We want to sell a six-axis collaborative robot arm, with an electric two-finger gripper, to small machine shops that load lathes and mills by hand. They have no room for a fence, so it works beside people and has to be fit for ISO 10218-1. Plan on 600 a year. It should carry 5 kg at 915 mm, shoulder axis to last wrist axis, with the gripper counted in the 5 kg. Joints should do 180°/s and a full turn either way; 150° either way is enough at the elbow. Repeat to ±0.1 mm. Two people carry it between machines, so keep it under 25 kg with the gripper.

The gripper should press with 40 N a finger, take parts up to 100 mm wide and run its full stroke in 2.5 s. If the power goes, the arm must stay where it is and the gripper must keep its part. Expect coolant mist and chips, 5 to 40 °C, IP54. No cables along the outside of the arm. Our stand has a 170 mm top plate with four M8 on a 132 mm circle, plus two 8 mm pins opposite each other on that circle, 22.5° round from a bolt. Tools bolt on to ISO 9409-1-50-4-M6, and customers want 24 V and a few signals there. Our control box gives 48 V, 15 A steady and 30 A for two seconds, CAN FD and two stop channels.

Parts and labour need to stay below €8,000. We have our own mills, lathes, grinding, sheet metal, welding, printing, painting and clean assembly. Around us are foundries of every sort, forges, plastic and rubber moulders, extruders, heat treaters, platers, composite shops, board assemblers and the usual drive and bearing suppliers.

**Design reasoning**

**What the joints have to hold**

The shoulder sets the size of everything. I split the reach into 425 mm of upper arm, 338.5 mm of forearm and 151.5 mm of wrist, which makes 915 mm. My link mass estimates are 8.7 kg for the upper arm with two drives, 3.3 kg for the forearm, and 1.7 kg for each wrist housing, with 0.4 kg of tool flange. With 5 kg at 915 mm the shoulder holds about 115 N m.

The gripper makes it worse. It weighs about 1.5 kg, so the part may weigh 3.5 kg, and its centre lies about 210 mm beyond the tool face. With the wrist turned to its longest, that part is 1.14 m from the shoulder, and the torque rises to about 125 N m. The same load asks about 57 N m of the elbow, 21 N m of the first wrist joint and 17 N m of the second. The last joint only sees a part held off centre: 3.4 N m at 100 mm. The base drive lifts no weight, and only turns about 14 kg m² of links, load and rotor.

**Two joint sizes, three of each**

One size throughout would be cheapest to stock. But the large joint's bought units weigh 1.77 kg against 0.61 kg for the small, so three more large ones add 3.5 kg. From 22.2 kg that gives 25.7 kg, over the limit before the castings grow. Six tailored joints would save little more mass and triple the number of kinds. So base, shoulder and elbow share a 120 mm drum, and the wrist joints an 82 mm one.

For the gear, a planetary set with 3 arc minutes of play would move the tool 0.8 mm at 915 mm. I take strain wave cup sets at 100:1, size 25 in its high-torque form and size 17. At 180°/s the motor then turns at 3,000 rpm, where the large one, at 0.13 N m/A, needs 41 V of the 48.

| | Large | Small |
|---|---|---|
| Worst hold | 125 N m | 21 N m |
| Motor × 100 × 70% | 168 N m | 35 N m |
| Rated / peak | 140 / 204 N m | 31 / 54 N m |
| Brake × 100 | 280 N m | 60 N m |

At 140 N m the base reaches full speed in about a third of a second. Each output runs on one crossed roller bearing, 60 x 90 x 13 or 30 x 55 x 10. The large cup is held by eight M6 of class 12.9 on a 15 mm radius. Peak torque asks 13.6 kN of friction there, and the screws give about 18 kN; four dowels stop a slip.

**Passing the links and the cables**

A forearm in line with the upper arm would strike it when folded. Side by side, the two pass, and the elbow gets 165° either way. The forearm lies on the inner side, back over the base axis.

With no cables outside, everything in a joint must be hollow. A hardened stainless tube, 15 mm or 10 mm in the bore, turns with the output and runs back through gear, motor and brake. It keeps the harness off the rotor and carries the output's encoder ring to the rear. Three 2.4 mm strands pass it, gripped by a rubber bush at one end and a grommet in the drive board at the other, so the twist stays between them. Clamps at the link tubes take the pull.

**Castings, tubes and covers**

The housings are A356-T6, sand cast round a core, with 4.5 mm walls on the large drums and 3.5 mm on the small. Their inside is wider than the openings, which a die's steel core could not leave, and at 600 arms a year the cost aim favours patterns over dies. The seats get 2 mm of stock and are milled.

Each long link is two castings and a sawn 6063-T6 extrusion, bonded and screwed over 30 mm spigots. A link cast whole would need a long, slender core. The upper tube is 90 x 68 mm; at 204 N m it sees about 12 MPa, so strength does not set its wall.

A link couples to the joint in its neighbour by a collar over the output flange, with ten radial M4 or eight M3. Two unevenly spaced dowels let it go on one way only. A moulded rubber band covers the screws and presses on a PTFE ring, with a lip seal behind. Turned aluminium suits the motor carriers, shafts and flanges. The covers are moulded ABS, because their screw bosses and curved seams come free with the tool. They close on a formed silicone bead.

The foot is a 153 mm casting with the bolts sunk in pockets and the inlet within its outline. The tool flange is turned and milled from 6061, with a small board behind it that feeds two M12 sockets.

**The gripper**

Jaws on straight rails need two 50 mm strokes plus, say, 40 mm for each carriage: 180 mm of rail, open to chips. Parallelogram fingers on 54 mm links need a palm only 100 mm wide, and their pivots are easier to keep clean. The price is that the pads move 19 mm in depth over the stroke.

A gear motor turns an M8 x 1.25 screw, and its bronze nut swings both inner links through forked levers. For 40 N a finger the nut needs about 270 N, which takes 0.17 N m at a friction of 0.1; the motor gives 0.3 N m. The nut travels 19.8 mm, or 1.9 s at 500 rpm. The thread holds itself above a friction of about 0.05, so a power cut does not open it.

The gripper's structure is turned and milled 6061. The driven pivots are heat-treated steel in bronze bushes, because the lever's torque passes through them; the others are plain stainless. The holders toe in by 0.2° to take up pivot play under load.

Flat pads need a friction of 0.43 to hold a 3.5 kg part even at rest, which oil may not leave them. So a pair of vee fingers comes in the box, milled from 6061 for the same screws and pin; the model shows the flat pair. Each has a 90° vee, 44 mm wide, for round bars of 32 to 60 mm. At 40 N a finger the vees carry 80 N across the bar without any friction. They weigh about 80 g more than the flat pair, which leaves 3.4 kg for the bar, or 33 N. Along the bar only friction holds, so heavy bars are carried level. Other heavy shapes need fingers cut to them.

**Power, stops and order of work**

A shoulder at 140 N m and full speed draws about 13 A, so two such joints exceed the steady 15 A. The control box must plan moves within the rail. One stop channel feeds gate drivers and brakes, and the other enables the drivers and a second brake switch.

Opened at full speed, the channels would close a brake worth 280 N m on a gear that may see 204. So at a stop, and in a power cut too, the control box is to keep the rail live while the drives slow each joint and close its brake. It is to open both channels after 1 s, even if a drive fails to slow. The model lacks this delay: its stop button opens channels and contactors at once. The slowest stop is that of the outstretched shoulder on its way down: 125 of the gear's 204 N m carry the load, and the other 79 stop 14 kg m² from 180°/s in 0.56 s. Elbow and wrist swinging the same way raise the momentum from 44 to about 68 kg m²/s, and the time to 0.9 s. Whether the drives' reaction and the brake's closing fit in the rest is still to be worked out.

I leave out joint torque sensors: six more precision units work against the cost aim. Contact is judged from motor current and the difference between the two encoders.

Each motor is built and closed as a unit. Bearing and output flange enter the casting from the band's side; gear, motor, brake and board from the cover's. The arm then goes up from the foot, with every joint at mid travel while the harness is threaded. For service, three or four screws free a cover and reach the board, plugs and the brake's hand release.

**Check against the brief**

- 5 kg at 915 mm: met by calculation, 125 N m against 140 rated. The part itself may weigh 3.5 kg.
- 180°/s: met by calculation at light load, within the rail's limits. At full torque only 7 V are left for the large motor's windings, so that is to be tested.
- Ranges: met at the joints, ±360° and ±165° at the elbow. On a stand with a column under its plate the shoulder's full turn is missed, because the elbow meets the column when the upper arm hangs down. If the column is as wide as the plate, the shoulder must stop about 20° short of that on either side. A question to the buyer: does any job on your stand need that full turn? If so, the forearm's place beside the upper arm has to be worked out again. In some other poses the controller must stop earlier to keep the gripper off the upper arm. There are no hard stops, so the controller needs a safety-rated limit against overwinding the harness, to be settled before release.
- ±0.1 mm: to be tested. One step of the 19-bit output encoder is 0.011 mm at full reach.
- Mass: met by estimate, 22.2 kg with the gripper against 25.
- Stand and tool face: met; the foot is 153 mm across on the 170 mm plate, with bolts on 132 mm and pins 22.5° from a bolt, and the tool's four M6 lie on 50 mm.
- 24 V and signals at the tool: met while the drive rail is live; a stop cuts the 24 V too.
- 48 V and two stop channels: met at 15 A steady, by the inlet's two 20 A poles and a signal pole for each channel. Its maker must confirm 30 A for two seconds, or a larger inlet is needed.
- CAN FD: not shown. The model has only a bus core, and the transceivers must be chosen.
- Grip: met by calculation, 40 N, 110 mm and 1.9 s. A 3.5 kg part held by friction alone needs a coefficient of 0.43 even at rest, so heavy or oily parts want shaped fingers. The vee fingers in the box serve round bars, and what the flat pads may carry is to be found with oily parts in motion.
- Holding without power: met by calculation for the arm at rest. For an arm in motion it is missed until the control box can keep the rail alive for the 1 s of a stop, and the store which that takes has to be worked out. If a drive fails to slow, its brake still closes at speed. The brake's 280 N m is then likely to load the large gear above its 204 N m peak, so the large brake must give way to one that slips sooner yet still holds 125 N m, and such stops are to be tested with it. The gripper's greased thread holds by friction, and its hold under vibration is to be tested.
- No cables along the arm: met on all links. A short jumper from flange to gripper is exposed. The buyer must say whether it may stay; if not, contacts in the tool face have to replace it.
- IP54 and 5 to 40 °C: to be tested, as are the painted ABS covers in coolant mist.
- Work beside people, to ISO 10218-1: missed until a safe speed is known. At 180°/s a part 1.14 m out moves at 3.6 m/s from the shoulder alone, and at 7 m/s if elbow and wrist swing with it, so beside people a safety-rated limit must hold the arm slower, at a speed to be worked out from measured contact forces. Contact sensing without torque sensors is the main risk, and is to be tested. Full speed then takes a scanner that finds nobody in reach, nor within about 2.8 m beyond it: a person walks 1.6 m in the second of a stop, and an arm stretched over the scanner's low beam adds up to 1.2 m. The scanner's own delay widens that further.
- €8,000: not costed; suppliers' prices and our hours must be summed before release. Two joint sizes, sand castings and no torque sensors serve it.

Three weak spots remain in the making. The small motor's threads lie 4.5 mm from the drum wall and need long drills in a jig. The output flanges of both sizes keep only 1.7 to 1.9 mm under their radial screw holes, so the depth of these matters. And the first harness length gets its large plug soldered on after threading, which makes it slow to replace.

The model that follows has no speed limit beside people, no store or delay for the stop, no large brake that slips sooner, no vee fingers and no other place for the forearm. Next come:

1. The speed limit beside people, the limit against overwinding, the control box's store and delay for a stop, and the large brake, which all hold up release.
2. The vee fingers' drawing and the oily-part trials, which hold it up too.
3. The buyer's answer on the shoulder, which must come before the casting patterns are ordered.

design.py (build123d, millimetres) builds the pieces and their assembly, and ends with product, the parts list, where each made piece names the folder of its shop programs. Its other words: bodies: what moves as one, the first standing still; joins: how the copies of a body hold; joints: a tree, each at 0 in the pose drawn; loops: pins that close a linkage; couples: gears, screws, belts and cables; cables: drawn only; order: each copy with the way it comes from, and how far; show: about six seconds of the product at work; stands: false if it is held, hung or bolted down; mounted: what a wall, door or bench holds; yearly: how many are made in a year; spec: the ratings, loads, sizes and flows of such a product; drives: what moves each axis; tools: tool points with their payload. Part 1 of 3:

FILE: design.py
"""Six-axis collaborative arm, 5 kg at 915 mm, with an electric two-finger gripper."""

import math
from collections import defaultdict
from dataclasses import dataclass
from functools import cache, partial
from types import SimpleNamespace as Sizes

from build123d import *


# ---------------------------------------------------------------- axes and pose
SHOULDER_HEIGHT, UPPER_ARM, FOREARM = 149, 425, 338.5
WRIST_SIDE, WRIST_LENGTH, TOOL_LENGTH = 170.5, 151.5, 132.5
FOOT_TURN, J2_ANGLE, J3_ANGLE, J4_ANGLE, J5_ANGLE, J6_ANGLE = -17.5, 31, 115.5, -132, -2, -17
FULL_RANGE, ELBOW_RANGE, SPEED, RATIO, PAYLOAD = 360, 165, 180, 100, 5

# ---------------------------------------------------------------- the two joint modules
# Power sockets: the step along y from plus to minus, how far the contacts lie behind the mouth and over the board, and whether a peg holds it
XT60 = Sizes(name="XT60", pitch=7.2, shroud=11, high=4.2, peg=False)
XT30 = Sizes(name="XT30", pitch=-5, shroud=6, high=2.5, peg=False)
MR30 = Sizes(name="MR30", pitch=3.5, shroud=6, high=2.5, peg=False)
MICRO_FIT = {poles: Sizes(name=f"Micro-Fit {poles}", pitch=3, shroud=0, high=high, peg=True) for poles, high in ((2, 2.5), (4, 3.5), (6, 3.5))}
# A joint's frame: z = 0 on the housing's face at the band, +z into the housing. Radii unless named as a size.
LARGE = Sizes(
    name="Large", r=60, wall=4.5, band=15, band_r=59.3,
    collar=57, flange=50, shoulder=38, dish=38, rim=11, coupling=(4, 14, 10),  # thread, length, count
    link_dowel=(4, 12), link_dowel_pitch=44, link_dowel_angles=(72, 216),  # unevenly placed, so that a link goes on one way only
    retainer=54, nose=3, retainer_pitch=49.5, retainer_screws=(3, 10, 12), seal=(70, 78, 5),
    roller_bearing=(60, 90, 13), roller_pitch=37.1, roller=4.9, relief=40.5, clamp=33, clamp_t=3, clamp_pitch=25.5, clamp_screws=(4, 10, 8),
    gear=25, spline=42.5, spline_t=10, teeth=31.75, cup_length=22, boss=20, boss_t=5,
    spline_pitch=37.5, spline_screws=(4, 18, 12), cup_pitch=15, cup_screws=(6, 20, 8), cup_dowels=4, spline_sunk=5,
    carrier=51, carrier_pitch=47, carrier_screws=(4, 60, 4), carrier_wall=5.5, ball_bearing=(35, 44, 5),
    stack=23, winding=5.5, stator_rim=2.2, stator_bore=31.5, rotor_bore=25.5,
    shaft_bore=9.5, generator_pitch=13.5, generator_screws=(3, 12, 4), tube=8.5, tube_bearing=(17, 23, 4),
    brake=35.5, brake_t=16, brake_pitch=32, brake_screws=(3, 20, 3), brake_seat=17, brake_flat=15.5, ring_seat=15, motor_ring=22, output_ring=16,
    pillar_pitch=45, pillar=24, board=50, board_flat=50, lead=4.5, lead_slot=6, lead_at=(-19, -34), motor_plug=(4, -37.5),
    power_plugs=((-27, 0), (-3, 28)), bus_plugs=((-29, 14.5), (-3, 14)), power_sockets=(XT60, XT30), motor_socket=MR30, loop=11,
    torque=2.4, amps=18.5, rated=140, peak=204, holding=2.8,
    grams=dict(spline=210, cup=84, generator=110, stator=464, rotor=191, outer=173, inner=127, ball=15, tube=4, brake=310, disc=45, ring=10))
SMALL = Sizes(
    name="Small", r=41, wall=3.5, band=11, band_r=40.4,
    collar=38.5, flange=35.5, shoulder=26.5, dish=24.5, rim=8, coupling=(3, 10, 8),
    link_dowel=(3, 10), link_dowel_pitch=31, link_dowel_angles=(90, 225),
    retainer=36, nose=2.5, retainer_pitch=31.5, retainer_screws=(3, 10, 8), seal=(37, 47, 4),
    roller_bearing=(30, 55, 10), roller_pitch=21.05, roller=3.8, relief=24, clamp=18.5, clamp_t=2.5, clamp_screws=None,
    gear=17, spline=30, spline_t=6.5, teeth=21.6, cup_length=21.5, boss=15, boss_t=3.5,
    spline_pitch=27, spline_screws=(3, 12, 12), cup_pitch=10.5, cup_screws=(5, 16, 6), cup_dowels=3, spline_sunk=2.5,
    carrier=36, carrier_pitch=33, carrier_screws=(3, 40, 4), carrier_wall=5.5, ball_bearing=(25, 32, 4),
    stack=10, winding=4.5, stator_rim=1.8, stator_bore=21.5, rotor_bore=16.5,
    shaft_bore=6.6, generator_pitch=9.5, generator_screws=(2.5, 8, 4), tube=6, tube_bearing=(12, 18, 4),
    brake=24, brake_t=12, brake_pitch=21, brake_screws=(3, 16, 3), brake_seat=12, brake_flat=11, ring_seat=10.5, motor_ring=17.5, output_ring=13,
    pillar_pitch=32.5, pillar=20, board=36, board_flat=33.5, lead=2.8, lead_slot=4, lead_at=(-13, -23), motor_plug=(0.5, -28.5),
    power_plugs=((-21, -2), (1, 25)), bus_plugs=((-23, 9.5), (-3, 12.5)), power_sockets=(MICRO_FIT[4], XT30), motor_socket=MICRO_FIT[6], loop=19,
    torque=0.5, amps=5.5, rated=31, peak=54, holding=0.6,
    grams=dict(spline=65, cup=30, generator=45, stator=138, rotor=54, outer=71, inner=49, ball=7, tube=3, brake=105, disc=18, ring=7))
SUNK, SHIELD_T, PILOT, BOARD_T, TUBE_WALL, TUBE_LIP, TUBE_STEP = 2, 3.5, 0.8, 1.6, 1, 1, 0.3
NIP, FLOAT, SHIM = 0.1, 0.3, 0.2  # gap that lets a retainer press its ring; the rear rotor bearing's room to grow; the roller bearing's shim
DOWEL, DOWEL_HOLE, MOTOR_DOWEL_ANGLE, MOTOR_DOWEL_DEEP = (3, 16), 3.1, 30, 7  # the dowels of cup and motor, and the holes that slip over them
LINK_DOWEL_PLAY = 0.05  # the collar centres a link, and its dowels only clock it
SHIELD_SCREWS, SHIELD_SCREW_ANGLE = (2.5, 8, 2), 25
REGISTER_WIDE, REGISTER_LONG = 1.3, 2.3  # the lip that centres the end shield in the stator's seat
PILLAR_ANGLES, PILLAR_STUD, PILLAR_FLATS = (55, -55, 125, -125), 6, 5.5
BRAKE_ANGLE, RELEASE_WIDE, BRAKE_LEAD_X, BRAKE_PLUG_X = 90, 8, -10, 3
RING_T, RING_LIFT, RING_GAP = 2, 1.5, 1  # encoder rings, and the room for a puller under each
READERS = {"motor": Sizes(angle=90, inset=1.5, wide=4, tall=2.5), "output": Sizes(angle=0, inset=2.5, wide=5, tall=1)}  # chips under the drive board
# "power_plugs" and "bus_plugs" are the mouths of a board's harness sockets, which all face +x: the one for the cable tube, then the one for the link; "loop" is the height of the harness's turn into the tube
PLUG_HIGH, PLUG_LONG, LANE_HIGH, GROMMET = 2.5, 8, 6, (13, 8)
PEG_BACK, PEG_D = 4.6, 3  # the peg of a Micro-Fit 3.0 socket, behind its mouth
STRAND_D, STRAND_PITCH, STRAND_GRIP, SLIT = 2.4, 2.8, 2.3, 0.2  # the harness's three strands, and the holes that grip them
SLACK = 2.6  # the strands wave so far to each side in a cable tube, which leaves them length to twist
STOCK, CAST_R, EDGE = 2, 2.5, 0.4  # machining stock and inside corners of castings; lead-in
FIT, SPIGOT_FIT, GLUE, PRESS, SOFT_PRESS = 0.01, 0.02, 0.025, 0.01, 0.045  # a side: slip fit, output flange in its collar, bond line, press fit in metal and in plastics
for j in LARGE, SMALL:  # where each member lies along the axis
    j.bore = j.r - j.wall
    j.roller_top = SUNK + j.roller_bearing[2]
    j.cup_z = j.roller_top + j.clamp_t
    j.spline_z = j.cup_z + j.cup_length
    j.spline_top = j.spline_z + j.spline_t
    j.floor, j.floor_r = j.spline_z + j.spline_sunk, min(j.carrier + 1.5, j.bore - 0.5)
    j.front_bearing = j.spline_top + 1.5
    j.stack_z = j.spline_top + j.carrier_wall + 1 + j.winding
    j.shield_z = j.stack_z + j.stack + j.winding + 1 + PILOT
    j.brake_z = j.shield_z + SHIELD_T
    j.rear_bearing = j.brake_z - 1 - FLOAT - j.ball_bearing[2]
    j.brake_top = j.brake_z + j.brake_t
    j.ring_z = j.brake_top + RING_LIFT
    j.shaft_end = j.ring_z + RING_T
    j.tube_step = j.shaft_end + RING_GAP
    j.board_z = j.brake_z + j.pillar
    j.board_top = j.board_z + BOARD_T
    j.flange_top = j.rim - j.band
    j.dish_z = j.flange_top - j.rim / 2.5
    j.coupling_z = -(j.band + j.nose + 0.5) / 2
    j.hub = j.spline_top - j.spline_t / 2 - 0.5  # the face of the wave generator that its screws bear on
    j.brake_plug = BRAKE_PLUG_X, j.brake + 4.5
GROOVE_Z, WEB_T, LINK_RING, MARK_Z = 4, 14, 9, 5.5  # cored groove behind the bearing seat; gear web; rim behind a collar
NOTCH_R, NOTCH_L, NOTCH_DEEP = 5, 12, 0.9  # zero mark on each drum
BAND_STRETCH, BAND_LIP = 0.02, 0.3

# ---------------------------------------------------------------- links
FOOT_R, FOOT_RIM, FOOT_TOP_R, FOOT_H, FOOT_FLOOR = 76.5, 8, 61, 30, 4
FOOT_PITCH, FOOT_POCKET, FOOT_SEAT, FOOT_MARK_R, FOOT_MARK_Z = 66, 14, 11, 64, 21  # four M8 on a 132 circle
FOOT_PIN_ANGLES, INLET_ANGLE, INLET_R, INLET_Z = (22.5, 202.5), 90, 63, 16
SEAM, SEAM_LEAN, COVER_WALL, COVER_DRAFT, COVER_SEAT, WASHER_T = 0.4, 1, 2.5, 1.5, 2, 0.5
# Corner housings: the drive along z, the input leg along +x at the height "high".
SHOULDER = Sizes(j=LARGE, high=SHOULDER_HEIGHT - FOOT_H - LARGE.band, leg=81, bend=20, mark=1,
                 seam=104, seam_end=61, seam_r=22, lugs=[(49, 42), (49, -42)], lug_pillar=30, top_pillar=16, turn=0)
WRIST = Sizes(j=SMALL, high=79, leg=WRIST_LENGTH - 79 - SMALL.band, bend=13, mark=-1,
              seam=79, seam_end=47, seam_r=15, lugs=[(34, 27), (34, -27)], lug_pillar=20, top_pillar=6, turn=0)
# Link ends: a drum along z, and a neck along +x that is flush with the drum's back.
UPPER_TUBE = Sizes(wide=90, half=34, edge=18, wall=3, reach=86, flank=1)  # flank: the side that has the screws at the end away from the elbow
FORE_TUBE = Sizes(wide=74, half=24, edge=14, wall=2.5, reach=89, flank=-1)
UPPER_END = Sizes(j=LARGE, tube=UPPER_TUBE, length=134, blend=80, join=14,
                  seam=98, seam_end=67, seam_r=12, lugs=[(55, 21.5), (55, -21.5)], lug_pillar=25, top_pillar=6, turn=0)
ELBOW_SIDE = 14  # the forearm's outer face, beyond the base axis
FORE_ELBOW = Sizes(j=LARGE, tube=FORE_TUBE, length=SHOULDER.leg + ELBOW_SIDE, blend=62, join=16)
FORE_WRIST = Sizes(j=SMALL, tube=FORE_TUBE, length=WRIST_SIDE - WRIST.leg - SMALL.band + ELBOW_SIDE, blend=100, join=20,
                   seam=81, seam_end=50, seam_r=12, lugs=[(42, 0)], lug_pillar=20, top_pillar=8, turn=90)
SPIGOT, SPIGOT_WALL, SPIGOT_PLAY, TUBE_STOCK, LUG, LUG_T = 30, 5, 0.1, 0.4, 5, 11  # TUBE_STOCK: extruded thicker, and milled out for the spigots
TUBE_SCREW_X, TUBE_SCREW_ROW, CUFF, CUFF_SEAM = (6, 22), 5, 28, (0.6, 0.3)  # the cuff at each tube's elbow end is one piece with it, its seams are grooves
CLAMP_BASE, CLAMP_T = 16, 1.2  # harness clamps inside the spigots
TRIM_IN, TRIM_OUT, TRIM_T, TRIM_SUNK = 34, 39, 1, 0.5

# ---------------------------------------------------------------- tool flange, z = 0 on its face: ISO 9409-1-50-4-M6
TOOL_BOSS, TOOL_BOSS_H, TOOL_PITCH, TOOL_RECESS, TOOL_RECESS_H = 31.5, 8, 25, 15.75, 6
TOOL_R, TOOL_RIM_R, TOOL_RIM_Z, TOOL_FLAT, TOOL_SOCKET_Z, TOOL_SOCKET_Y = 41.5, 43, -33, 35, -20, 10.5
TOOL_ROOM, TOOL_FLOOR, TOOL_STEP, TOOL_SPACER, TOOL_BOARD_R, TOOL_BOARD_PITCH = 21, -13, -29, 2.5, 30, 26.5
TOOL_BOARD_PLAY, TOOL_LUG_FILLET = 0.5, 4.2
TOOL_BACK = WRIST.high + SMALL.band - TOOL_LENGTH
TOOL_BOARD_Z = TOOL_STEP - TOOL_SPACER
TOOL_POWER_PLUG, TOOL_BUS_PLUG, TOOL_LEAD_X, GRIPPER_LEAD_X = (-15, -5.5), (-15, 6.5), -6, 9  # sockets on the tool board
JUMPER_SEAT, JUMPER_WELL, JUMPER_Z, PLUG_AXIS, PLUG_OUTLET = 32.5, 16, 25, 17, 14  # M8 sockets for the gripper's lead, on the side away from the tool sockets
COLLAR_R, COLLAR_ROUND = 50, 4
COLLAR_PIN, COLLAR_PIN_ANGLE, COLLAR_PIN_END = (2.5, 12), 270, 37.7  # pressed into the flange

# ---------------------------------------------------------------- gripper, z from the tool face, fingers opening along x
GRIPPER_TURN, BODY_R, BODY_Z, SCALLOP_Z, RIB_Z, BODY_END = 22.5, 36, 4, 54, 88, 97
RIB_HALF, NECK_HALF, SCALLOP_R, BODY_SCREW, RIB_SCREW_Y = 13.5, 18.5, 5.2, (18.8, 23), 22.5
ADAPTER_SPIGOT, ADAPTER_SEAT, ADAPTER_TOP, BODY_ROOM, BODY_ROOM_Z, MOTOR_ROOM = 33.5, 8, 14, 24, 48, 15.5
ADAPTER_PLAY = 0.06  # a side, on the tool flange's boss, so that boss and pin both go in
BACK_HALF, PALM_Z, PALM_SIDE, PALM_KNEE, PALM_FRONT, PALM_END, PALM_HALF = 52, 104, 50, 133, 36, 152, 14
POCKET_SIDE, POCKET_HALF, POCKET_END, BLOCK_SIDE, BLOCK_Z = 34, 11.3, 148, 18, 139.5
BACK_SCREW, PALM_SCREW, FRONT_SCREW, PALM_HOLE, ROD_Y, ROD_D = (25, 6), (45, 7), (13.5, 6.5), (21, 146), 9, 2.5
INNER_PIVOT, OUTER_PIVOT, LINK_LENGTH, LINK_ANGLE, LINK_RANGE = (25, 125), (42.5, 119), 54, 27, (-15, 50)
LINK_W, CHEEK_IN, CHEEK_OUT, BRIDGE, LINK_STEP, LUG_IN, LUG_OUT, PIN_D = 12, 14.2, 19.3, (37.5, 42), 44, 8.2, 12.3, 5
RUNNING, DRIVE_D, DRIVE_FLATS, BUSH = 0.03, 7, 5, (9, 3.5)  # play of the pivots; the drive pin; its bushes' outside and length
BUSH_BORE = DRIVE_D + 3 * PRESS  # as turned: it closes when the bush is pressed in
TOE_IN = 0.2  # takes up the pivots' play, so that the pads lie flat under load
# A finger's sizes are taken from its inner pivot.
PAD_X, FINGER_IN, FINGER_OUT, FINGER_Z, FINGER_HALF = -11, -9.5, -3.5, (9, 66), 11.5
HORN_X, HORN_END, HORN_HALF, HOLDER_FRONT, FINGER_SCREWS = 4, 35, 6.5, (11, 10), (16, 31)
NUT_PIN_X, NUT_PIN_D, NUT_SIDE, NUT_HALF, NUT_RIB, NUT_T, LEVER_T, LEVER_REACH = 9.5, 3, 13, 6, 3, 8, 4, 21
SCREW_D, SCREW_LEAD, SCREW_HEAD, SCREW_NECK, SCREW_Z, THRUST_BEARING = 8, 1.25, 6, 3.2, (98, 107), (5, 14, 7)
MOTOR_R, MOTOR_LENGTH, MOTOR_PITCH, MOTOR_SHAFT, MOTOR_TANG, MOTOR_BOSS = 14, 76, 11.5, (6, 16), (4, 7), 7
TANG_SLOT = MOTOR_TANG[0] + 0.3  # the tang floats in it, so the motor need not be in line with the screw's bearing
LEVER_Y, LEVER_PIN_HEAD, FORK = NUT_HALF + 0.2, (5, 0.7), NUT_PIN_D + 2 * PRESS + RUNNING
LEVER_ANGLE = LINK_ANGLE - sum(LINK_RANGE) / 2  # the levers stand square to the screw at mid stroke
NUT_Z = INNER_PIVOT[1] + (INNER_PIVOT[0] - NUT_PIN_X) * math.tan(math.radians(LEVER_ANGLE))

PITCH = {2: 0.4, 2.5: 0.45, 3: 0.5, 4: 0.7, 5: 0.8, 6: 1, 8: 1.25}
CLEAR = {2: 2.4, 2.5: 2.9, 3: 3.4, 4: 4.5, 5: 5.5, 6: 6.6, 8: 9}
HEAD = {2: (3.8, 1.5), 2.5: (4.5, 2), 3: (5.5, 2.5), 4: (7, 3), 5: (8.5, 4), 6: (10, 5)}  # diameter, key
UP = (Align.CENTER, Align.CENTER, Align.MIN)
FLIP = Rot(180, 0, 0)


# ================================================================ shared features
def frame(origin, x, z):
    return Plane(origin, x_dir=x, z_dir=z).location


def circle_of(radius, z, count, start=0):
    """Places on a bolt circle, looking up."""
    return [Rot(0, 0, start + k * 360 / count) * Pos(radius, 0, z) for k in range(count)]


def radial(radius, z, count, start=0):
    """Places round a cylinder, looking outward."""
    return [p * Rot(0, 90, 0) for p in circle_of(radius, z, count, start)]


def corners(x, y, z):
    return [Pos(a * x, b * y, z) for a in (1, -1) for b in (1, -1)]


def under(places):
    return [p * FLIP for p in places]


def half_section(*points):
    """The section of a turned piece from (r, z) corners; a third number chamfers that corner."""
    outline = []
    for k, p in enumerate(points):
        here = Vector(p[0], 0, p[1])
        beside = [Vector(q[0], 0, q[1]) for q in (points[k - 1], points[(k + 1) % len(points)])]
        outline += [here + (q - here).normalized() * p[2] for q in beside] if len(p) > 2 else [here]
    return Face(Wire.make_polygon(outline))


def ring_section(inner, outer, low, high, edge=0):
    return half_section(*[(r, z, edge) if edge else (r, z) for r, z in ((inner, low), (outer, low), (outer, high), (inner, high))])


def turned(*points):
    return Solid.revolve(half_section(*points), 360, Axis.Z)


@dataclass
class Holes:
    """Like holes, each going in along -z of its place. With "thread" (its depth), d is the thread's size."""
    note: str
    places: list
    d: float
    depth: float
    thread: float = 0
    pitch: float = 0
    sink: float = 0
    flat: bool = False
    ream: bool = False
    through: bool = False
    above: float = 0.3  # the cut starts so far over the place

    @property
    def core(self):
        return round(self.d - (self.pitch or PITCH[self.d]), 2) if self.thread else self.d

    def cutter(self):
        r, c, top = self.d / 2, self.core / 2, self.above
        mouth = [(self.sink / 2 + top, top), (r, r - self.sink / 2)] if self.sink else [(r, top)]
        step = [(r, -self.thread), (c, -self.thread), (c, -self.depth)] if 0 < self.thread < self.depth else [(r, -self.depth)]
        return turned((0, top), *mouth, *step, (0, -self.depth - (0 if self.flat or self.through else 0.36 * c)))


def tapped(note, places, d, length, **more):
    """Blind threads for a screw that goes in by length."""
    thread = length + 1.5 * PITCH[d]
    return Holes(note, places, d, thread + 2 * PITCH[d], thread, **more)


def tapped_through(note, places, d, depth, **more):
    return Holes(note, places, d, depth, depth, through=True, **more)


def clearance(note, places, d, depth, sunk=False, **more):
    return Holes(note, places, CLEAR[d], depth, sink=2.24 * d + 0.2 if sunk else 0, through=True, **more)


def sunk(places):
    """Where the heads of countersunk screws lie."""
    return [p * Pos(0, 0, -0.1) for p in places]


def drill(holes):
    add([h.cutter().moved(p) for h in holes for p in h.places], mode=Mode.SUBTRACT)


# ================================================================ outer bodies
@cache
def corner_body(r, high, leg, bend):
    """Two cylinders that meet in a mitre; the mitre's ellipse runs round an arc to blend them."""
    mitre = Plane((0, 0, high - bend), x_dir=(1, 0, -1), z_dir=(1, 0, 1))
    upright = Solid.make_cylinder(r, high + r).split(mitre, Keep.BOTTOM)
    level = Solid.make_cylinder(r, leg + r, Plane((-r, 0, high), x_dir=(0, 0, -1), z_dir=(1, 0, 0))).split(mitre.offset(bend * math.sqrt(2)), Keep.TOP)
    square, arc = [(1, 0), (1, 1), (0, 1), (-1, 1), (-1, 0), (-1, -1), (0, -1), (1, -1), (1, 0)], (1, math.sqrt(0.5), 1)
    path = [(0, high - bend), (0, high), (bend, high)]
    blend = [Face.make_bezier_surface([[(x + r * u, r * v, z - r * u) for x, z in path] for u, v in square[k:k + 3]], [[a * b for b in arc] for a in arc]) for k in (0, 2, 4, 6)]
    sides = [f for f in upright.faces() + level.faces() if f.geom_type != GeomType.PLANE or abs(f.normal_at().dot(mitre.z_dir)) < 0.99]
    return Solid(Shell(sides + blend))


def keyhole(r, half, reach, blend, drum=True):
    """A drum's outline with a neck that flows into it; without the drum, the neck alone."""
    y = half + blend
    x, share = math.sqrt((r + blend) ** 2 - y ** 2), r / (r + blend)
    with BuildSketch() as outline:
        with BuildLine():
            for side in 1, -1:
                RadiusArc((x * share, side * y * share), (x, side * half), -side * blend)
                Line((x, side * half), (reach, side * half))
            Line((reach, half), (reach, -half))
            ends = (x * share, y * share), (-r if drum else 0, 0), (x * share, -y * share)
            ThreePointArc(*ends) if drum else Polyline(*ends)
        make_face()
    return outline.face()


def end_body(end, wall=0):
    """A link's end: drum and neck, blended all round. With a wall, the room inside it."""
    t, r, top = end.tube, end.j.r - wall, end.length - wall
    low, half, reach = end.length - t.wide + wall, t.half - wall, t.reach - wall / 2
    with BuildPart() as body:
        extrude(keyhole(r - 0.3, half, reach, end.blend + wall, drum=False).moved(Pos(0, 0, low)), top - low, dir=(0, 0, 1))
        fillet([e for e in body.edges().group_by(Axis.Z)[0] if abs((e @ 0.5).Y) > half - 0.01 and (e.geom_type == GeomType.CIRCLE or abs((e % 0).Y) < 0.01)], t.edge - wall)
        with Locations((0, 0, -2 * wall)):
            Cylinder(r, top + 2 * wall, rotation=(0, 0, 180), align=UP)
        on_drum = [e for e in body.edges() if all(abs(math.hypot((e @ u).X, (e @ u).Y) - r) < 0.001 for u in (0, 0.5, 1))]
        fillet([e for e in on_drum if 1 < (e @ 0.5).Z < top - 1 and (e @ 0.5).X > 0], end.join)
        fillet([e for e in body.faces().filter_by(Plane.XY).sort_by(Axis.Z)[-1].edges() if e.center().X < reach - 0.01], t.edge - wall)
    return body.solid()


def tube_section(end, x, inset):
    t = end.tube
    with BuildSketch(Plane.YZ.offset(x)) as section:
        with Locations((0, end.length - t.wide / 2)):
            RectangleRounded(2 * (t.half - inset), t.wide - 2 * inset, t.edge - inset)
    return section.sketch


def cover_side(link, lift=0):
    """All that lies beyond a cover's seam: square to the drum, then round a bend and across the link."""
    far, z, x = 100, link.seam + lift, link.seam_end - lift
    with BuildPart() as side:
        with BuildSketch(Plane.XZ) as profile:
            Polygon((-far, z), (x, z), (x + far * math.tan(math.radians(SEAM_LEAN)), z + far), (-far, z + far), align=None)
            fillet(profile.vertices().group_by(Axis.Y)[0].sort_by(Axis.X)[-1], link.seam_r - lift)
        extrude(amount=far, both=True)
    return side.solid()


def cover_body(link, wall=0):
    """A cover's outside, with draft; with a wall, its inside."""
    r = link.j.r - wall
    if not hasattr(link, "tube"):
        lean = math.tan(math.radians(COVER_DRAFT))
        return corner_body(r, link.high, link.leg, link.bend - wall).transform_geometry(Matrix([[1, 0, lean, -lean * link.seam], [0, 1, 0, 0], [0, 0, 1, 0], [0, 0, 0, 1]]))
    t, low = link.tube, link.seam - 2
    with BuildPart() as body:
        extrude(keyhole(r, t.half - wall, t.reach, link.blend + wall).moved(Pos(0, 0, low)), link.length - wall - low, dir=(0, 0, 1))
        draft([f for f in body.faces() if abs(f.normal_at().Z) < 0.1 and f.center().X < t.reach - 0.01], Plane.XY.offset(link.seam), SEAM_LEAN)
        fillet([e for e in body.faces().sort_by(Axis.Z)[-1].edges() if e.center().X < t.reach - 0.01], t.edge - wall)
    return body.solid()


# ================================================================ what the housings share
def drive_core(j):
    """The cored room round the gear, with stock on the seats."""
    seat, web, groove = j.relief - STOCK, j.teeth + 2 - STOCK, j.roller_top + GROOVE_Z
    return turned((0, -1), (seat, -1), (seat, groove), (j.bore, groove, 2), (j.bore, j.floor - WEB_T, 2), (web, j.floor - WEB_T), (web, j.floor + STOCK + 1), (0, j.floor + STOCK + 1))


def drive_seats(j):
    """Machined: the retainer's recess, the roller bearing's seat, the cup's passage, the rigid ring's seat and the motor's floor."""
    seat, groove, web = j.roller_bearing[1] / 2, j.roller_top + GROOVE_Z + 1, j.teeth + 2
    return turned((0, 0), (j.retainer + 0.1, 0), (j.retainer + 0.1, SUNK + NIP), (seat, SUNK + NIP, EDGE), (seat, j.roller_top), (j.relief, j.roller_top), (j.relief, groove), (web, groove),
                  (web, j.spline_z), (j.spline, j.spline_z), (j.spline, j.floor, EDGE), (j.floor_r, j.floor), (j.floor_r, j.floor + STOCK + CAST_R + 1), (0, j.floor + STOCK + CAST_R + 1))


def drive_holes(link):
    j = link.j
    (rd, rl, rn), (sd, sl, sn), (cd, cl, cn) = j.retainer_screws, j.spline_screws, j.carrier_screws
    return [tapped("retainer screws", under(circle_of(j.retainer_pitch, SUNK + NIP, rn)), rd, rl - SUNK - j.nose),
            tapped_through("rigid ring screws", circle_of(j.spline_pitch, j.spline_z, sn, 15), sd, WEB_T - j.spline_sunk),
            tapped_through("motor screws", circle_of(j.carrier_pitch, j.floor, cn), cd, WEB_T),
            Holes("seats of the cover pillars", [p * Pos(0, 0, 5) for p in lug_places(link)], 7, 5, flat=True),
            tapped("cover pillars", lug_places(link), 3, PILLAR_STUD),
            Holes("motor's dowel", [Rot(0, 0, link.turn) * p for p in motor_dowel(j, j.floor)], DOWEL[0] - 2 * PRESS, MOTOR_DOWEL_DEEP + 1, ream=True)]


def motor_dowel(j, z):
    return circle_of(j.carrier_pitch, z, 1, MOTOR_DOWEL_ANGLE)


def lug_places(link):
    return [Pos(x, y, link.seam - 0.5) for x, y in link.lugs]


def board_corners(link, side):
    """On the drive board, over the two pillars toward +x or -x. Those toward -x carry the cover too."""
    places = [Rot(0, 0, link.turn) * p for p in pillar_places(link.j, link.j.board_top)]
    return [p for p in places if side * p.position.X > 0]


def cover_posts(link):
    """The tops of the pillars that a cover is screwed to."""
    return [p * Pos(0, 0, link.top_pillar) for p in board_corners(link, -1)] + [p * Pos(0, 0, link.lug_pillar) for p in lug_places(link)]


def lug_bar(link):
    """The ledge at the seam that takes the cover's other pillars: a bar across a neck, two lugs in a corner housing."""
    (x, y), r = link.lugs[0], link.j.r
    with BuildPart() as bar:
        with Locations((x + 1, 0, link.seam - LUG_T)):
            Box(2 * LUG + 2, 2 * r, LUG_T + STOCK, align=UP)
            if not hasattr(link, "tube"):
                Box(4 * LUG, 2 * (y - LUG), 2 * LUG_T, align=UP, mode=Mode.SUBTRACT)
        Cylinder(link.j.bore + 0.2, 2 * link.seam, align=UP, mode=Mode.SUBTRACT)
    return bar.part


def notch(j, side):
    """The zero mark, on the side of the drum toward +x or -x."""
    with BuildPart() as mark:
        with BuildSketch(Plane.XZ) as section:
            SlotCenterToCenter(2 * NOTCH_L, 2 * NOTCH_R, rotation=90)
            split(bisect_by=Plane.YZ)
        revolve(section.sketch, Axis.Z)
    return mark.solid().moved(Pos(side * (j.r + NOTCH_R - NOTCH_DEEP), 0, 0) * Rot(0, 0, 90))


def collar_section(j):
    """The collar by which a link grips the output flange before it, in that joint's frame."""
    return half_section((j.flange, -j.band), (j.collar, -j.band), (j.collar, -j.nose - 0.5, EDGE), (j.flange, -j.nose - 0.5, EDGE))


def coupling_places(j, seat):
    return [seat * p for p in radial(j.collar, j.coupling_z, j.coupling[2], 180 / j.coupling[2])]


def coupling_holes(j, seat):
    return clearance("coupling screws", coupling_places(j, seat), j.coupling[0], j.collar - j.flange + 0.5, sunk=True, above=1)


def link_dowels(j, z):
    return [Rot(0, 0, a) * Pos(j.link_dowel_pitch, 0, z) for a in j.link_dowel_angles]


def link_dowel_holes(j, seat):
    d, length = j.link_dowel
    return Holes("link dowels", [seat * p for p in link_dowels(j, -j.band)], d + LINK_DOWEL_PLAY, length / 2 + 1, ream=True)


def mark_place(j, seat):
    return seat * radial(j.r - 0.8, -j.band - MARK_Z, 1)[0]


def input_holes(j, seat):
    mark = [mark_place(j, seat)]
    return [coupling_holes(j, seat), link_dowel_holes(j, seat), Holes("seat of the zero screw", [mark[0] * Pos(0, 0, 0.8)], 6.5, 0.8, flat=True, above=3), tapped("zero screw", mark, 3, 4)]


def input_core(j, seat):
    return turned((0, -j.band - LINK_RING - 1), (j.shoulder - STOCK, -j.band - LINK_RING - 1), (j.shoulder - STOCK, 0), (0, 0)).moved(seat)


def input_seat(j, seat):
    return turned((0, -j.band - LINK_RING - 0.5), (j.shoulder, -j.band - LINK_RING - 0.5), (j.shoulder, -j.band), (0, -j.band)).moved(seat)


FOOT_SEAT_FRAME = Pos(0, 0, FOOT_H + LARGE.band)
ELBOW_SEAT_FRAME = frame((0, 0, -LARGE.band), (1, 0, 0), (0, 0, -1))
TOOL_SEAT_FRAME = frame((0, 0, TOOL_BACK - SMALL.band), (1, 0, 0), (0, 0, -1))
for link in SHOULDER, WRIST:
    link.seat = frame((link.leg + link.j.band, 0, link.high), (0, 0, link.mark), (1, 0, 0))


# ================================================================ foot and housings
def foot_holes():
    bolts, mark = circle_of(FOOT_PITCH, FOOT_SEAT, 4, 45), [Pos(FOOT_MARK_R, 0, FOOT_MARK_Z)]
    inlet, rise = radial(INLET_R, INLET_Z, 1, INLET_ANGLE)[0], FOOT_R - INLET_R
    return [Holes("bolt pockets", [p * Pos(0, 0, FOOT_H - FOOT_SEAT) for p in bolts], FOOT_POCKET, FOOT_H - FOOT_SEAT, flat=True),
            clearance("M8 bolts", bolts, 8, FOOT_SEAT),
            Holes("pocket of the zero screw", [Pos(FOOT_MARK_R, 0, FOOT_H)], 7, FOOT_H - FOOT_MARK_Z, flat=True),
            tapped("zero screw", mark, 3, 4),
            Holes("locating pins", under([Rot(0, 0, a) * Pos(FOOT_PITCH, 0, 0) for a in FOOT_PIN_ANGLES]), 8, 9, ream=True),
            Holes("seat of the inlet", [inlet * Pos(0, 0, rise)], 27, rise, flat=True),  # with room for a socket spanner
            tapped_through("inlet M16 x 1.5", [inlet], 16, INLET_R - LARGE.shoulder + 1.5, pitch=1.5),
            link_dowel_holes(LARGE, FOOT_SEAT_FRAME), coupling_holes(LARGE, FOOT_SEAT_FRAME)]


def make_foot(holes=True):
    with BuildPart() as foot:
        revolve(half_section((0, 0), (FOOT_R, 0, 0.5), (FOOT_R, FOOT_RIM), (FOOT_TOP_R, FOOT_H), (LARGE.shoulder, FOOT_H), (LARGE.shoulder, FOOT_FLOOR), (0, FOOT_FLOOR)), Axis.Z)
        revolve(collar_section(LARGE).moved(FOOT_SEAT_FRAME), Axis.Z)
        if holes:
            drill(foot_holes())
    return foot.part


def corner_room(link):
    """The sand core of a corner housing."""
    j = link.j
    with BuildPart() as room:
        add(corner_body(j.bore, link.high, link.leg, link.bend))
        split(bisect_by=Plane.XY.offset(j.floor + STOCK))
        split(bisect_by=Plane.YZ.offset(link.leg - LINK_RING), keep=Keep.BOTTOM)
        fillet(room.faces().filter_by(GeomType.PLANE).edges(), CAST_R)
        add(lug_bar(link), mode=Mode.SUBTRACT)
        fillet(room.edges(Select.NEW), CAST_R - 0.5)
        add([drive_core(j), input_core(j, link.seat)])
    return room.solid()


def corner_holes(link):
    return drive_holes(link) + input_holes(link.j, link.seat)


def make_corner_housing(link):
    j = link.j
    with BuildPart() as housing:
        add(corner_body(j.r, link.high, link.leg, link.bend))
        add([corner_room(link), cover_side(link)], mode=Mode.SUBTRACT)
        revolve(collar_section(j).moved(link.seat), Axis((0, 0, link.high), (1, 0, 0)))
        add([drive_seats(j), input_seat(j, link.seat), notch(j, -1)], mode=Mode.SUBTRACT)
        drill(corner_holes(link))
    return housing.part


def make_shoulder_housing():
    return make_corner_housing(SHOULDER)


def make_wrist_housing():
    return make_corner_housing(WRIST)


def end_room(end):
    """The sand core of a link's end."""
    j, t, driving = end.j, end.tube, hasattr(end, "seam")
    with BuildPart() as room:
        add(end_body(end, j.wall))
        split(bisect_by=Plane.XY.offset(j.floor + STOCK if driving else LINK_RING))
        with Locations((t.reach - 2 * j.wall, 0, 0)):
            Box(t.reach, 4 * j.r, 4 * end.length, align=(Align.MIN, Align.CENTER, Align.CENTER), mode=Mode.SUBTRACT)
        fillet(room.faces().sort_by(Axis.Z)[0].edges() + room.faces().sort_by(Axis.X)[-1].edges(), CAST_R)
        if driving:
            add(lug_bar(end), mode=Mode.SUBTRACT)
            fillet(room.edges(Select.NEW), CAST_R - 0.5)
        extrude(tube_section(end, t.reach - 3 * j.wall, t.wall + SPIGOT_WALL), SPIGOT + 3 * j.wall + 1)
        add(drive_core(j) if driving else input_core(j, ELBOW_SEAT_FRAME))
    return room.solid()


def flank_places(end, flanks, inset=0):
    """The tube's screws, on the flanks toward +y and -y."""
    t = end.tube
    return [frame((t.reach + x, side * (t.half - inset), end.length - t.wide / 2 + row), (1, 0, 0), (0, side, 0))
            for side in flanks for x in TUBE_SCREW_X for row in (TUBE_SCREW_ROW, -TUBE_SCREW_ROW)]


def end_holes(end, elbow):
    t = end.tube
    holes = [tapped_through("tube screws", flank_places(end, (1, -1) if elbow else (t.flank,), t.wall + SPIGOT_PLAY), 3, SPIGOT_WALL)]
    return holes + (drive_holes(end) if hasattr(end, "seam") else input_holes(end.j, ELBOW_SEAT_FRAME))


def make_link_end(end, elbow, notch_side=0):
    j, t = end.j, end.tube
    with BuildPart() as casting:
        add(end_body(end))
        extrude(tube_section(end, t.reach, t.wall + SPIGOT_PLAY), SPIGOT)
        chamfer(casting.faces().sort_by(Axis.X)[-1].edges(), 2 * EDGE)
        add(end_room(end), mode=Mode.SUBTRACT)
        if notch_side:
            add([cover_side(end), drive_seats(j), notch(j, notch_side)], mode=Mode.SUBTRACT)
        else:
            revolve(collar_section(j).moved(ELBOW_SEAT_FRAME), Axis.Z)
            add(input_seat(j, ELBOW_SEAT_FRAME), mode=Mode.SUBTRACT)
        drill(end_holes(end, elbow))
    return casting.part


def make_upper_arm_shoulder_end():
    return make_link_end(UPPER_END, elbow=False, notch_side=1)


def make_upper_arm_elbow_end():
    return make_link_end(UPPER_END, elbow=True, notch_side=-1)


def make_forearm_elbow_end():
    return make_link_end(FORE_ELBOW, elbow=True)


def make_forearm_wrist_end():
    return make_link_end(FORE_WRIST, elbow=False, notch_side=-1)


def tube_screws(end, span):
    """A tube lies in the frame of its end away from the elbow."""
    return flank_places(end, (end.tube.flank,)) + [Pos(span, 0, 0) * Rot(0, 0, 180) * p for p in flank_places(end, (1, -1))]


def tube_holes(end, span):
    return [clearance("tube screws", tube_screws(end, span), 3, end.tube.wall, sunk=True)]


def make_link_tube(end, span):
    t, (wide, deep) = end.tube, CUFF_SEAM
    far = span - t.reach
    with BuildPart() as tube:
        extrude(tube_section(end, t.reach, 0), far - t.reach)
        extrude(tube_section(end, t.reach, t.wall + TUBE_STOCK), far - t.reach, mode=Mode.SUBTRACT)
        extrude(tube_section(end, t.reach, t.wall), SPIGOT + 1, mode=Mode.SUBTRACT)
        extrude(tube_section(end, far, t.wall), -SPIGOT - 1, mode=Mode.SUBTRACT)
        extrude(tube_section(end, far - CUFF, -1) - tube_section(end, far - CUFF, deep), -wide, mode=Mode.SUBTRACT)
        with BuildSketch(Plane.YZ.offset(far)):
            with Locations(*[(side * t.half, end.length - t.wide / 2) for side in (1, -1)]):
                RegularPolygon(deep, 4)
        extrude(amount=-CUFF - wide / 2, mode=Mode.SUBTRACT)
        drill(tube_holes(end, span))
    return tube.part


def make_upper_arm_tube():
    return make_link_tube(UPPER_END, UPPER_ARM)


def make_forearm_tube():
    return make_link_tube(FORE_WRIST, FOREARM)


# ================================================================ covers
def cover_bosses(link):
    return [turned((0, 0), (4.6, 0), (5.3, 24), (0, 24)).moved(p) for p in cover_posts(link)]


def cover_recesses(link):
    """Screw wells, and on the upper arm the seat of the trim ring."""
    well = turned((0, -0.5), (1.7, -0.5), (1.7, COVER_SEAT), (3.1, COVER_SEAT), (3.6, 26), (0, 26))
    seat = [Solid.revolve(ring_section(TRIM_IN - 0.1, TRIM_OUT + 0.1, link.length - TRIM_SUNK, link.length + 1), 360, Axis.Z)] if link is UPPER_END else []
    return [well.moved(p) for p in cover_posts(link)] + seat


def cover_room(link):
    with BuildPart() as room:
        add(cover_body(link, COVER_WALL))
        add(cover_bosses(link), mode=Mode.SUBTRACT)
    return room.solid()


def make_cover(link):
    with BuildPart() as cover:
        add(cover_body(link))
        add(cover_side(link, SEAM), mode=Mode.INTERSECT)
        add(cover_room(link), mode=Mode.SUBTRACT)
        add(cover_recesses(link), mode=Mode.SUBTRACT)
    return cover.part


def make_gasket(link):
    """A bead of sealant in the seam, set back from the outside."""
    with BuildPart() as gasket:
        add(cover_body(link, 0.8))
        add(cover_side(link), mode=Mode.INTERSECT)
        add(cover_side(link, SEAM), mode=Mode.SUBTRACT)
        add(cover_body(link, COVER_WALL - 0.1), mode=Mode.SUBTRACT)
    return gasket.part


def make_sealing_washer():
    """Squeezed by a sixth under the screw's head; it fills the well."""
    with BuildPart() as washer:
        revolve(ring_section(1.4, 3.15, -0.1, WASHER_T), Axis.Z)
    return washer.part


def make_trim_ring():
    with BuildPart() as ring:
        revolve(ring_section(TRIM_IN, TRIM_OUT, 0, TRIM_T), Axis.Z)
    return ring.part


# ================================================================ joint modules: made pieces, most in their joint's frame
def dowel_places(j, z):
    return circle_of(j.cup_pitch, z, j.cup_dowels, 180 / j.cup_screws[2])


def dowel_foot(j):
    return j.cup_z + j.boss_t - 0.5 - DOWEL[1]


def clamp_places(j, z):
    return circle_of(j.clamp_pitch, z, j.clamp_screws[2], 180 / j.clamp_screws[2])


def output_flange_holes(j):
    (d, length, _), (cd, _, cn) = j.coupling, j.cup_screws
    rim = [p * Pos(0, 0, j.flange - j.collar) for p in coupling_places(j, Location())]
    clamp = [tapped("clamp screws", clamp_places(j, j.roller_top), j.clamp_screws[0], j.clamp_screws[1] - j.clamp_t)] if j.clamp_screws else []
    return [tapped("coupling screws", rim, d, length + j.flange - j.collar + 0.1, above=0.5),
            Holes("link dowels", under(link_dowels(j, -j.band)), j.link_dowel[0] - 2 * PRESS, j.link_dowel[1] / 2 + 1, ream=True),
            tapped("cup screws", circle_of(j.cup_pitch, j.roller_top, cn), cd, j.cup_screws[1] - j.boss_t - j.clamp_t),
            Holes("dowels", dowel_places(j, j.roller_top), DOWEL[0] - 2 * PRESS, j.roller_top - dowel_foot(j) + 1, ream=True), *clamp]


def make_output_flange(j, holes=True):
    """A shim, picked to the bearing's own width, lifts the inner ring 0.02 over its end: the clamp disc nips the ring and still lies flat."""
    rim, journal, seat, top, bore = j.flange - SPIGOT_FIT, j.seal[0] / 2, j.roller_bearing[0] / 2 + FIT / 2, j.roller_top - 0.02, j.tube + GLUE
    lip, stop = j.tube - TUBE_WALL, j.dish_z + TUBE_LIP
    with BuildPart() as flange:
        revolve(half_section((lip, j.dish_z), (j.dish, j.dish_z), (j.dish, -j.band), (rim, -j.band, EDGE), (rim, j.flange_top, EDGE), (journal, j.flange_top),
                             (journal, SUNK - SHIM, 0.3), (seat, SUNK - SHIM), (seat, top, EDGE), (bore, top, EDGE), (bore, stop), (lip, stop)), Axis.Z)
        if holes:
            drill(output_flange_holes(j))
    return flange.part


def shim_size(j):
    return j.roller_bearing[0] + 0.1, j.seal[0] - 1, SHIM


def make_shim(j):
    bore, od, thick = shim_size(j)
    with BuildPart() as shim:
        revolve(ring_section(bore / 2, od / 2, SUNK - thick, SUNK), Axis.Z)
    return shim.part


def make_cable_tube(j, stock=0):
    """Turns with the output, guards the harness, and brings the output's angle to the rear. Hardened and ground for the seal that runs on it."""
    bore, r, seat = j.tube - TUBE_WALL, j.tube - FIT / 2 + stock, j.tube - TUBE_STEP + PRESS + stock
    with BuildPart() as tube:
        revolve(half_section((bore, j.dish_z + TUBE_LIP), (r, j.dish_z + TUBE_LIP), (r, j.tube_step), (seat, j.tube_step), (seat, j.tube_step + RING_T, 0.3 + stock), (bore, j.tube_step + RING_T)), Axis.Z)
    return tube.part


def retainer_places(j):
    return under(circle_of(j.retainer_pitch, -j.nose, j.retainer_screws[2]))


def retainer_holes(j):
    return [clearance("retainer screws", retainer_places(j), j.retainer_screws[0], j.nose + SUNK, sunk=True)]


def make_bearing_retainer(j, holes=True):
    """Presses the roller bearing's outer ring, and carries the output seal."""
    seat = j.seal[1] / 2
    with BuildPart() as retainer:
        revolve(half_section((seat, -j.nose), (j.retainer, -j.nose, 0.3), (j.retainer, SUNK, 0.3), (seat, SUNK, EDGE)), Axis.Z)
        if holes:
            drill(retainer_holes(j))
    return retainer.part


def make_slide_ring(j):
    """Shut in between housing and collar, so it stays where it is when warmth loosens it."""
    with BuildPart() as ring:
        revolve(ring_section(j.retainer - SOFT_PRESS, j.collar - 0.05, -j.nose + 0.2, 0), Axis.Z)
    return ring.part


def make_joint_band(j):
    """As moulded. Stretched onto the collar it grows as a whole, and its lip still presses on the slide ring."""
    grip, top = round(j.collar * (1 - BAND_STRETCH) - 0.05, 1), -0.2
    with BuildPart() as band:
        revolve(half_section((grip, 0.2 - j.band), (j.band_r, 0.2 - j.band, 0.5), (j.band_r, top, 0.5), (grip - BAND_LIP, top), (grip - BAND_LIP, top - 1), (grip, -j.nose)), Axis.Z)
    return band.part


def clamp_holes(j):
    rim = [clearance("clamp screws", clamp_places(j, j.clamp_t), j.clamp_screws[0], j.clamp_t, sunk=True)] if j.clamp_screws else []
    return [clearance("cup screws", circle_of(j.cup_pitch, j.clamp_t, j.cup_screws[2]), j.cup_screws[0], j.clamp_t),
            clearance("passage for the dowels", dowel_places(j, j.clamp_t), DOWEL[0], j.clamp_t), *rim]


def make_clamp_disc(j, holes=True):
    """Holds the roller bearing's inner ring on the output flange."""
    with BuildPart() as disc:
        with BuildSketch():
            Circle(j.clamp)
            Circle(j.tube + 0.25, mode=Mode.SUBTRACT)
        extrude(amount=j.clamp_t)
        if holes:
            drill(clamp_holes(j))
    return disc.part

def carrier_holes(j):
    (d, _, count), (sd, _, sn) = j.carrier_screws, j.spline_screws
    return [clearance("motor screws", circle_of(j.carrier_pitch, j.shield_z, count), d, j.shield_z - j.floor),
            Holes("room for the rigid ring's screws", under(circle_of(j.spline_pitch - 0.4, j.spline_top + 0.2, sn, 15)), HEAD[sd][0] + 1.2, sd + 0.1, flat=True),
            Holes("dowel", under(motor_dowel(j, j.floor)), DOWEL_HOLE, DOWEL[1] - MOTOR_DOWEL_DEEP + 1.5, ream=True),
            Holes("room for the pillars' studs", pillar_places(j, j.shield_z), 3.2, PILLAR_STUD - SHIELD_T + 0.5),
            tapped("end shield screws", shield_screws(j, j.shield_z), SHIELD_SCREWS[0], SHIELD_SCREWS[1] - SHIELD_T)]


def shield_screws(j, z):
    return circle_of(j.carrier_pitch, z, SHIELD_SCREWS[2], SHIELD_SCREW_ANGLE)


def make_stator_carrier(j, holes=True):
    seat, stop, wall = j.ball_bearing[1] / 2 + GLUE / 2, j.ball_bearing[1] / 2 - 1.5, j.spline_top + j.carrier_wall
    with BuildPart() as carrier:
        revolve(half_section((j.spline + FIT, j.floor, EDGE), (j.carrier, j.floor, EDGE), (j.carrier, j.shield_z, EDGE), (j.spline + GLUE, j.shield_z, EDGE), (j.spline + GLUE, j.stack_z),
                             (j.spline - 1, j.stack_z), (j.spline - 1, wall), (seat, wall, EDGE), (seat, j.front_bearing), (stop, j.front_bearing), (stop, j.spline_top + 0.2),
                             (j.spline + FIT, j.spline_top + 0.2)), Axis.Z)
        if holes:
            drill(carrier_holes(j))
    return carrier.part


def pillar_places(j, z):
    return [Rot(0, 0, a) * Pos(j.pillar_pitch, 0, z) for a in PILLAR_ANGLES]


def brake_places(j, z):
    return circle_of(j.brake_pitch, z, j.brake_screws[2], BRAKE_ANGLE)


def shield_holes(j):
    d, _, count = j.carrier_screws
    return [clearance("motor screws", circle_of(j.carrier_pitch, j.brake_z, count), d, SHIELD_T),
            tapped_through("pillars", pillar_places(j, j.brake_z), 3, SHIELD_T + 1),
            tapped_through("brake screws", brake_places(j, j.brake_z), j.brake_screws[0], SHIELD_T + REGISTER_LONG),
            clearance("end shield screws", shield_screws(j, j.brake_z), SHIELD_SCREWS[0], SHIELD_T)]


def shield_recess(j):
    """The room over the winding, inside the register; the large shield keeps a boss round its wider bearing."""
    return j.ball_bearing[1] / 2 + 3, j.spline - REGISTER_WIDE


def make_end_shield(j, holes=True):
    seat, front, pilot = j.ball_bearing[1] / 2 + FIT, j.shield_z - REGISTER_LONG, j.shield_z - PILOT
    boss, lip = shield_recess(j)
    recess = [(seat, front, 0.3)] if j is LARGE else [(seat, pilot, 0.3), (lip, pilot), (lip, front)]
    with BuildPart() as shield:
        revolve(half_section(*recess, (j.spline, front, 0.3), (j.spline, j.shield_z), (j.carrier, j.shield_z), (j.carrier, j.brake_z, EDGE),
                             (seat - 1.5, j.brake_z), (seat - 1.5, j.brake_z - 1), (seat, j.brake_z - 1)), Axis.Z)
        if holes:
            if j is LARGE:
                revolve(ring_section(boss, lip, front, pilot), Axis.Z, mode=Mode.SUBTRACT)
            x, y = j.lead_at
            with BuildSketch(Plane.XY.offset(j.brake_z)):  # open to the rim, so that the motor's lead keeps its plug
                SlotCenterPoint((x, y - j.carrier / 2), (x, y), j.lead_slot)
            extrude(amount=-2 * SHIELD_T, mode=Mode.SUBTRACT)
            drill(shield_holes(j))
    return shield.part


def generator_places(j, z):
    return under(circle_of(j.generator_pitch, z, j.generator_screws[2]))


def shaft_holes(j):
    d, length, _ = j.generator_screws
    return [tapped("wave generator screws", generator_places(j, j.hub + d + 1), d, length - d - 1)]


def make_rotor_shaft(j, holes=True):
    journal, seat, pocket = j.ball_bearing[0] / 2 + FIT / 2, j.rotor_bore - GLUE, j.tube_bearing[1] / 2 + FIT
    front, shoulder, rotor = j.hub + j.generator_screws[0] + 1, j.front_bearing + j.ball_bearing[2], j.stack_z - 2
    rear, hollow = j.rear_bearing + j.ball_bearing[2] + 0.5, j.shaft_end - j.tube_bearing[2] - 3
    with BuildPart() as shaft:
        revolve(half_section((j.shaft_bore, front), (journal, front, EDGE), (journal, shoulder), (journal + 1.2, shoulder), (journal + 1.2, rotor - 2), (seat + 1.5, rotor - 2), (seat + 1.5, rotor),
                             (seat, rotor), (seat, rotor + j.stack + 3, EDGE), (journal + 1.2, rotor + j.stack + 3), (journal + 1.2, j.rear_bearing), (journal, j.rear_bearing), (journal, rear, 0.3),
                             (j.brake_seat - 2 * FIT, rear), (j.brake_seat - 2 * FIT, j.ring_z, 0.3), (j.ring_seat - FIT, j.ring_z), (j.ring_seat - FIT, j.shaft_end, 0.3),
                             (pocket, j.shaft_end, 0.3), (pocket, hollow), (j.shaft_bore, hollow)), Axis.Z)
        if holes:
            with Locations(*circle_of(j.brake_flat + 2, j.brake_z + 2, 2, 90)):  # flats that drive the brake disc
                Box(4, 2 * j.brake_seat, j.ring_z - j.brake_z - 2, align=UP, mode=Mode.SUBTRACT)
            drill(shaft_holes(j))
    return shaft.part


def reader_place(j, kind):
    """Under the drive board, over the track on its ring's face."""
    reader = READERS[kind]
    return Rot(0, 0, reader.angle) * Pos((j.motor_ring if kind == "motor" else j.output_ring) - reader.inset, 0, j.board_z) * FLIP


def board_outline(j):
    with BuildSketch() as outline:
        Circle(j.board)
        if j.board_flat < j.board:
            Rectangle(2 * j.board + 2, 2 * j.board_flat, mode=Mode.INTERSECT)
        SlotOverall(*GROMMET, rotation=90, mode=Mode.SUBTRACT)
        with Locations(*pillar_places(j, 0)):
            Circle(1.6, mode=Mode.SUBTRACT)
        for kind, (x, y), way in zip((*j.power_sockets, j.motor_socket), (*j.power_plugs, j.motor_plug), (1, 1, -1)):
            if kind.peg:
                with Locations((x - way * PEG_BACK, y)):
                    Circle(PEG_D / 2, mode=Mode.SUBTRACT)
    return outline.sketch


def make_drive_board(j):
    with BuildPart() as board:
        extrude(board_outline(j), BOARD_T)
    return board.part


# ================================================================ joint modules: bought units
def make_rigid_ring(j):
    with BuildPart() as ring:
        revolve(ring_section(j.teeth + 0.05, j.spline - FIT, j.spline_z, j.spline_top, 0.3), Axis.Z)  # teeth drawn smooth
        drill([clearance("", circle_of(j.spline_pitch, j.spline_top, j.spline_screws[2], 15), j.spline_screws[0], j.spline_t)])
    return ring.part


def make_flexible_cup(j):
    """Its boss is drawn with the washer ring that the screws bear on."""
    r, t, low = j.teeth - 0.2, 0.6, j.cup_z + 0.8
    with BuildPart() as cup:
        revolve(half_section((j.tube + FIT, j.cup_z), (j.boss, j.cup_z), (j.boss, low), (r - 0.3, low, 2), (r - 0.3, j.spline_z - 1), (r, j.spline_z), (r, j.spline_top - 0.5), (r - 0.3 - t, j.spline_top - 0.5),
                             (r - 0.3 - t, low + t, 1.7), (j.boss, low + t), (j.boss, j.cup_z + j.boss_t), (j.tube + FIT, j.cup_z + j.boss_t)), Axis.Z)
        drill([clearance("", circle_of(j.cup_pitch, j.cup_z + j.boss_t, j.cup_screws[2]), j.cup_screws[0], j.boss_t),
               Holes("", dowel_places(j, j.cup_z + j.boss_t), DOWEL_HOLE, j.boss_t, through=True)])
    return cup.part


def make_wave_generator(j):
    r, track, ball, journal, d = j.teeth - 1.3, 0.82 * j.teeth, 0.06 * j.teeth, j.ball_bearing[0] / 2, j.generator_screws[0]
    low, top, seat = j.spline_z + 0.5, j.spline_top - 0.5, j.hub + d + 1
    with BuildPart() as plug:
        revolve(half_section((j.shaft_bore, j.hub), (journal + 2, j.hub), (journal + 2, low), (track - ball, low), (track - ball, low + 1.5), (track + ball, low + 1.5), (track + ball, low), (r, low, 0.3), (r, top, 0.3),
                             (journal + 1.2, top), (journal + 1.2, j.front_bearing), (journal + FIT, j.front_bearing), (journal + FIT, seat), (j.shaft_bore, seat)), Axis.Z)
        drill([clearance("", generator_places(j, j.hub), d, d + 1)])
    return plug.part


def make_roller_ring(j, outer):
    (bore, od, wide), p, h = j.roller_bearing, j.roller_pitch, 0.7 * j.roller
    c = SUNK + wide / 2
    with BuildPart() as ring:
        if outer:
            revolve(half_section((p + 0.25, SUNK), (od / 2, SUNK, 0.6), (od / 2, j.roller_top, 0.6), (p + 0.25, j.roller_top), (p + 0.25, c + h), (p + 0.25 + h, c), (p + 0.25, c - h)), Axis.Z)
        else:  # the rollers are drawn as one ridge
            revolve(half_section((bore / 2, SUNK, 0.6), (p - 0.25, SUNK), (p - 0.25, c - h), (p, c - h), (p + h, c), (p, c + h), (p - 0.25, c + h), (p - 0.25, j.roller_top), (bore / 2, j.roller_top, 0.6)), Axis.Z)
    return ring.part


def make_ball_ring(size, outer):
    """One ring of a sealed ball bearing, standing on z = 0; the balls are a ridge on the inner one."""
    (bore, od, wide), c = size, size[2] / 2
    p, h = (bore + od) / 4, (od - bore) / 10
    with BuildPart() as ring:
        if outer:
            revolve(half_section((p + 0.1, 0), (od / 2, 0, 0.3), (od / 2, wide, 0.3), (p + 0.1, wide), (p + 0.1, c + h), (p + 0.1 + h, c), (p + 0.1, c - h)), Axis.Z)
        else:
            revolve(half_section((bore / 2, 0, 0.3), (p - 0.1, 0), (p - 0.1, c - h - 0.1), (p + h, c), (p - 0.1, c + h + 0.1), (p - 0.1, wide), (bore / 2, wide, 0.3)), Axis.Z)
    return ring.part


def make_lip_seal(shaft, od, wide):
    r, out, t = shaft / 2, od / 2 + 0.05, (od - shaft) / 8
    with BuildPart() as seal:
        revolve(half_section((r + 0.3, 0), (out, 0), (out, wide, 0.3), (out - t, wide), (out - t, t), (r + t + 0.3, t), (r + t, wide - 0.5), (r, wide - 0.5), (r, wide - 1.2), (r + 0.3, t)), Axis.Z)
    return seal.part


def make_stator(j):
    inner, outer, low, high = j.stator_bore + 1.3, j.spline - j.stator_rim, j.stack_z, j.stack_z + j.stack
    with BuildPart() as stator:
        revolve(half_section((j.stator_bore, low), (inner, low), (inner, low - j.winding, 1.4), (outer, low - j.winding, 1.4), (outer, low), (j.spline, low), (j.spline, high), (outer, high),
                             (outer, high + j.winding, 1.4), (inner, high + j.winding, 1.4), (inner, high), (j.stator_bore, high)), Axis.Z)
        for z in low - j.winding, high + j.winding:
            with Locations(*circle_of((inner + outer) / 2, z, 18)):  # between the coils
                Box(outer - inner + 2, 1, 1.5 * j.winding, mode=Mode.SUBTRACT)
    return stator.part


def make_rotor(j):
    r = j.stator_bore - 0.6
    with BuildPart() as rotor:
        revolve(ring_section(j.rotor_bore, r, j.stack_z - 2, j.stack_z + j.stack + 2), Axis.Z)
        with Locations(*circle_of(r, j.stack_z + j.stack / 2, 20)):  # between the magnets
            Box(r - j.rotor_bore, 0.5, j.stack + 4, mode=Mode.SUBTRACT)
    return rotor.part
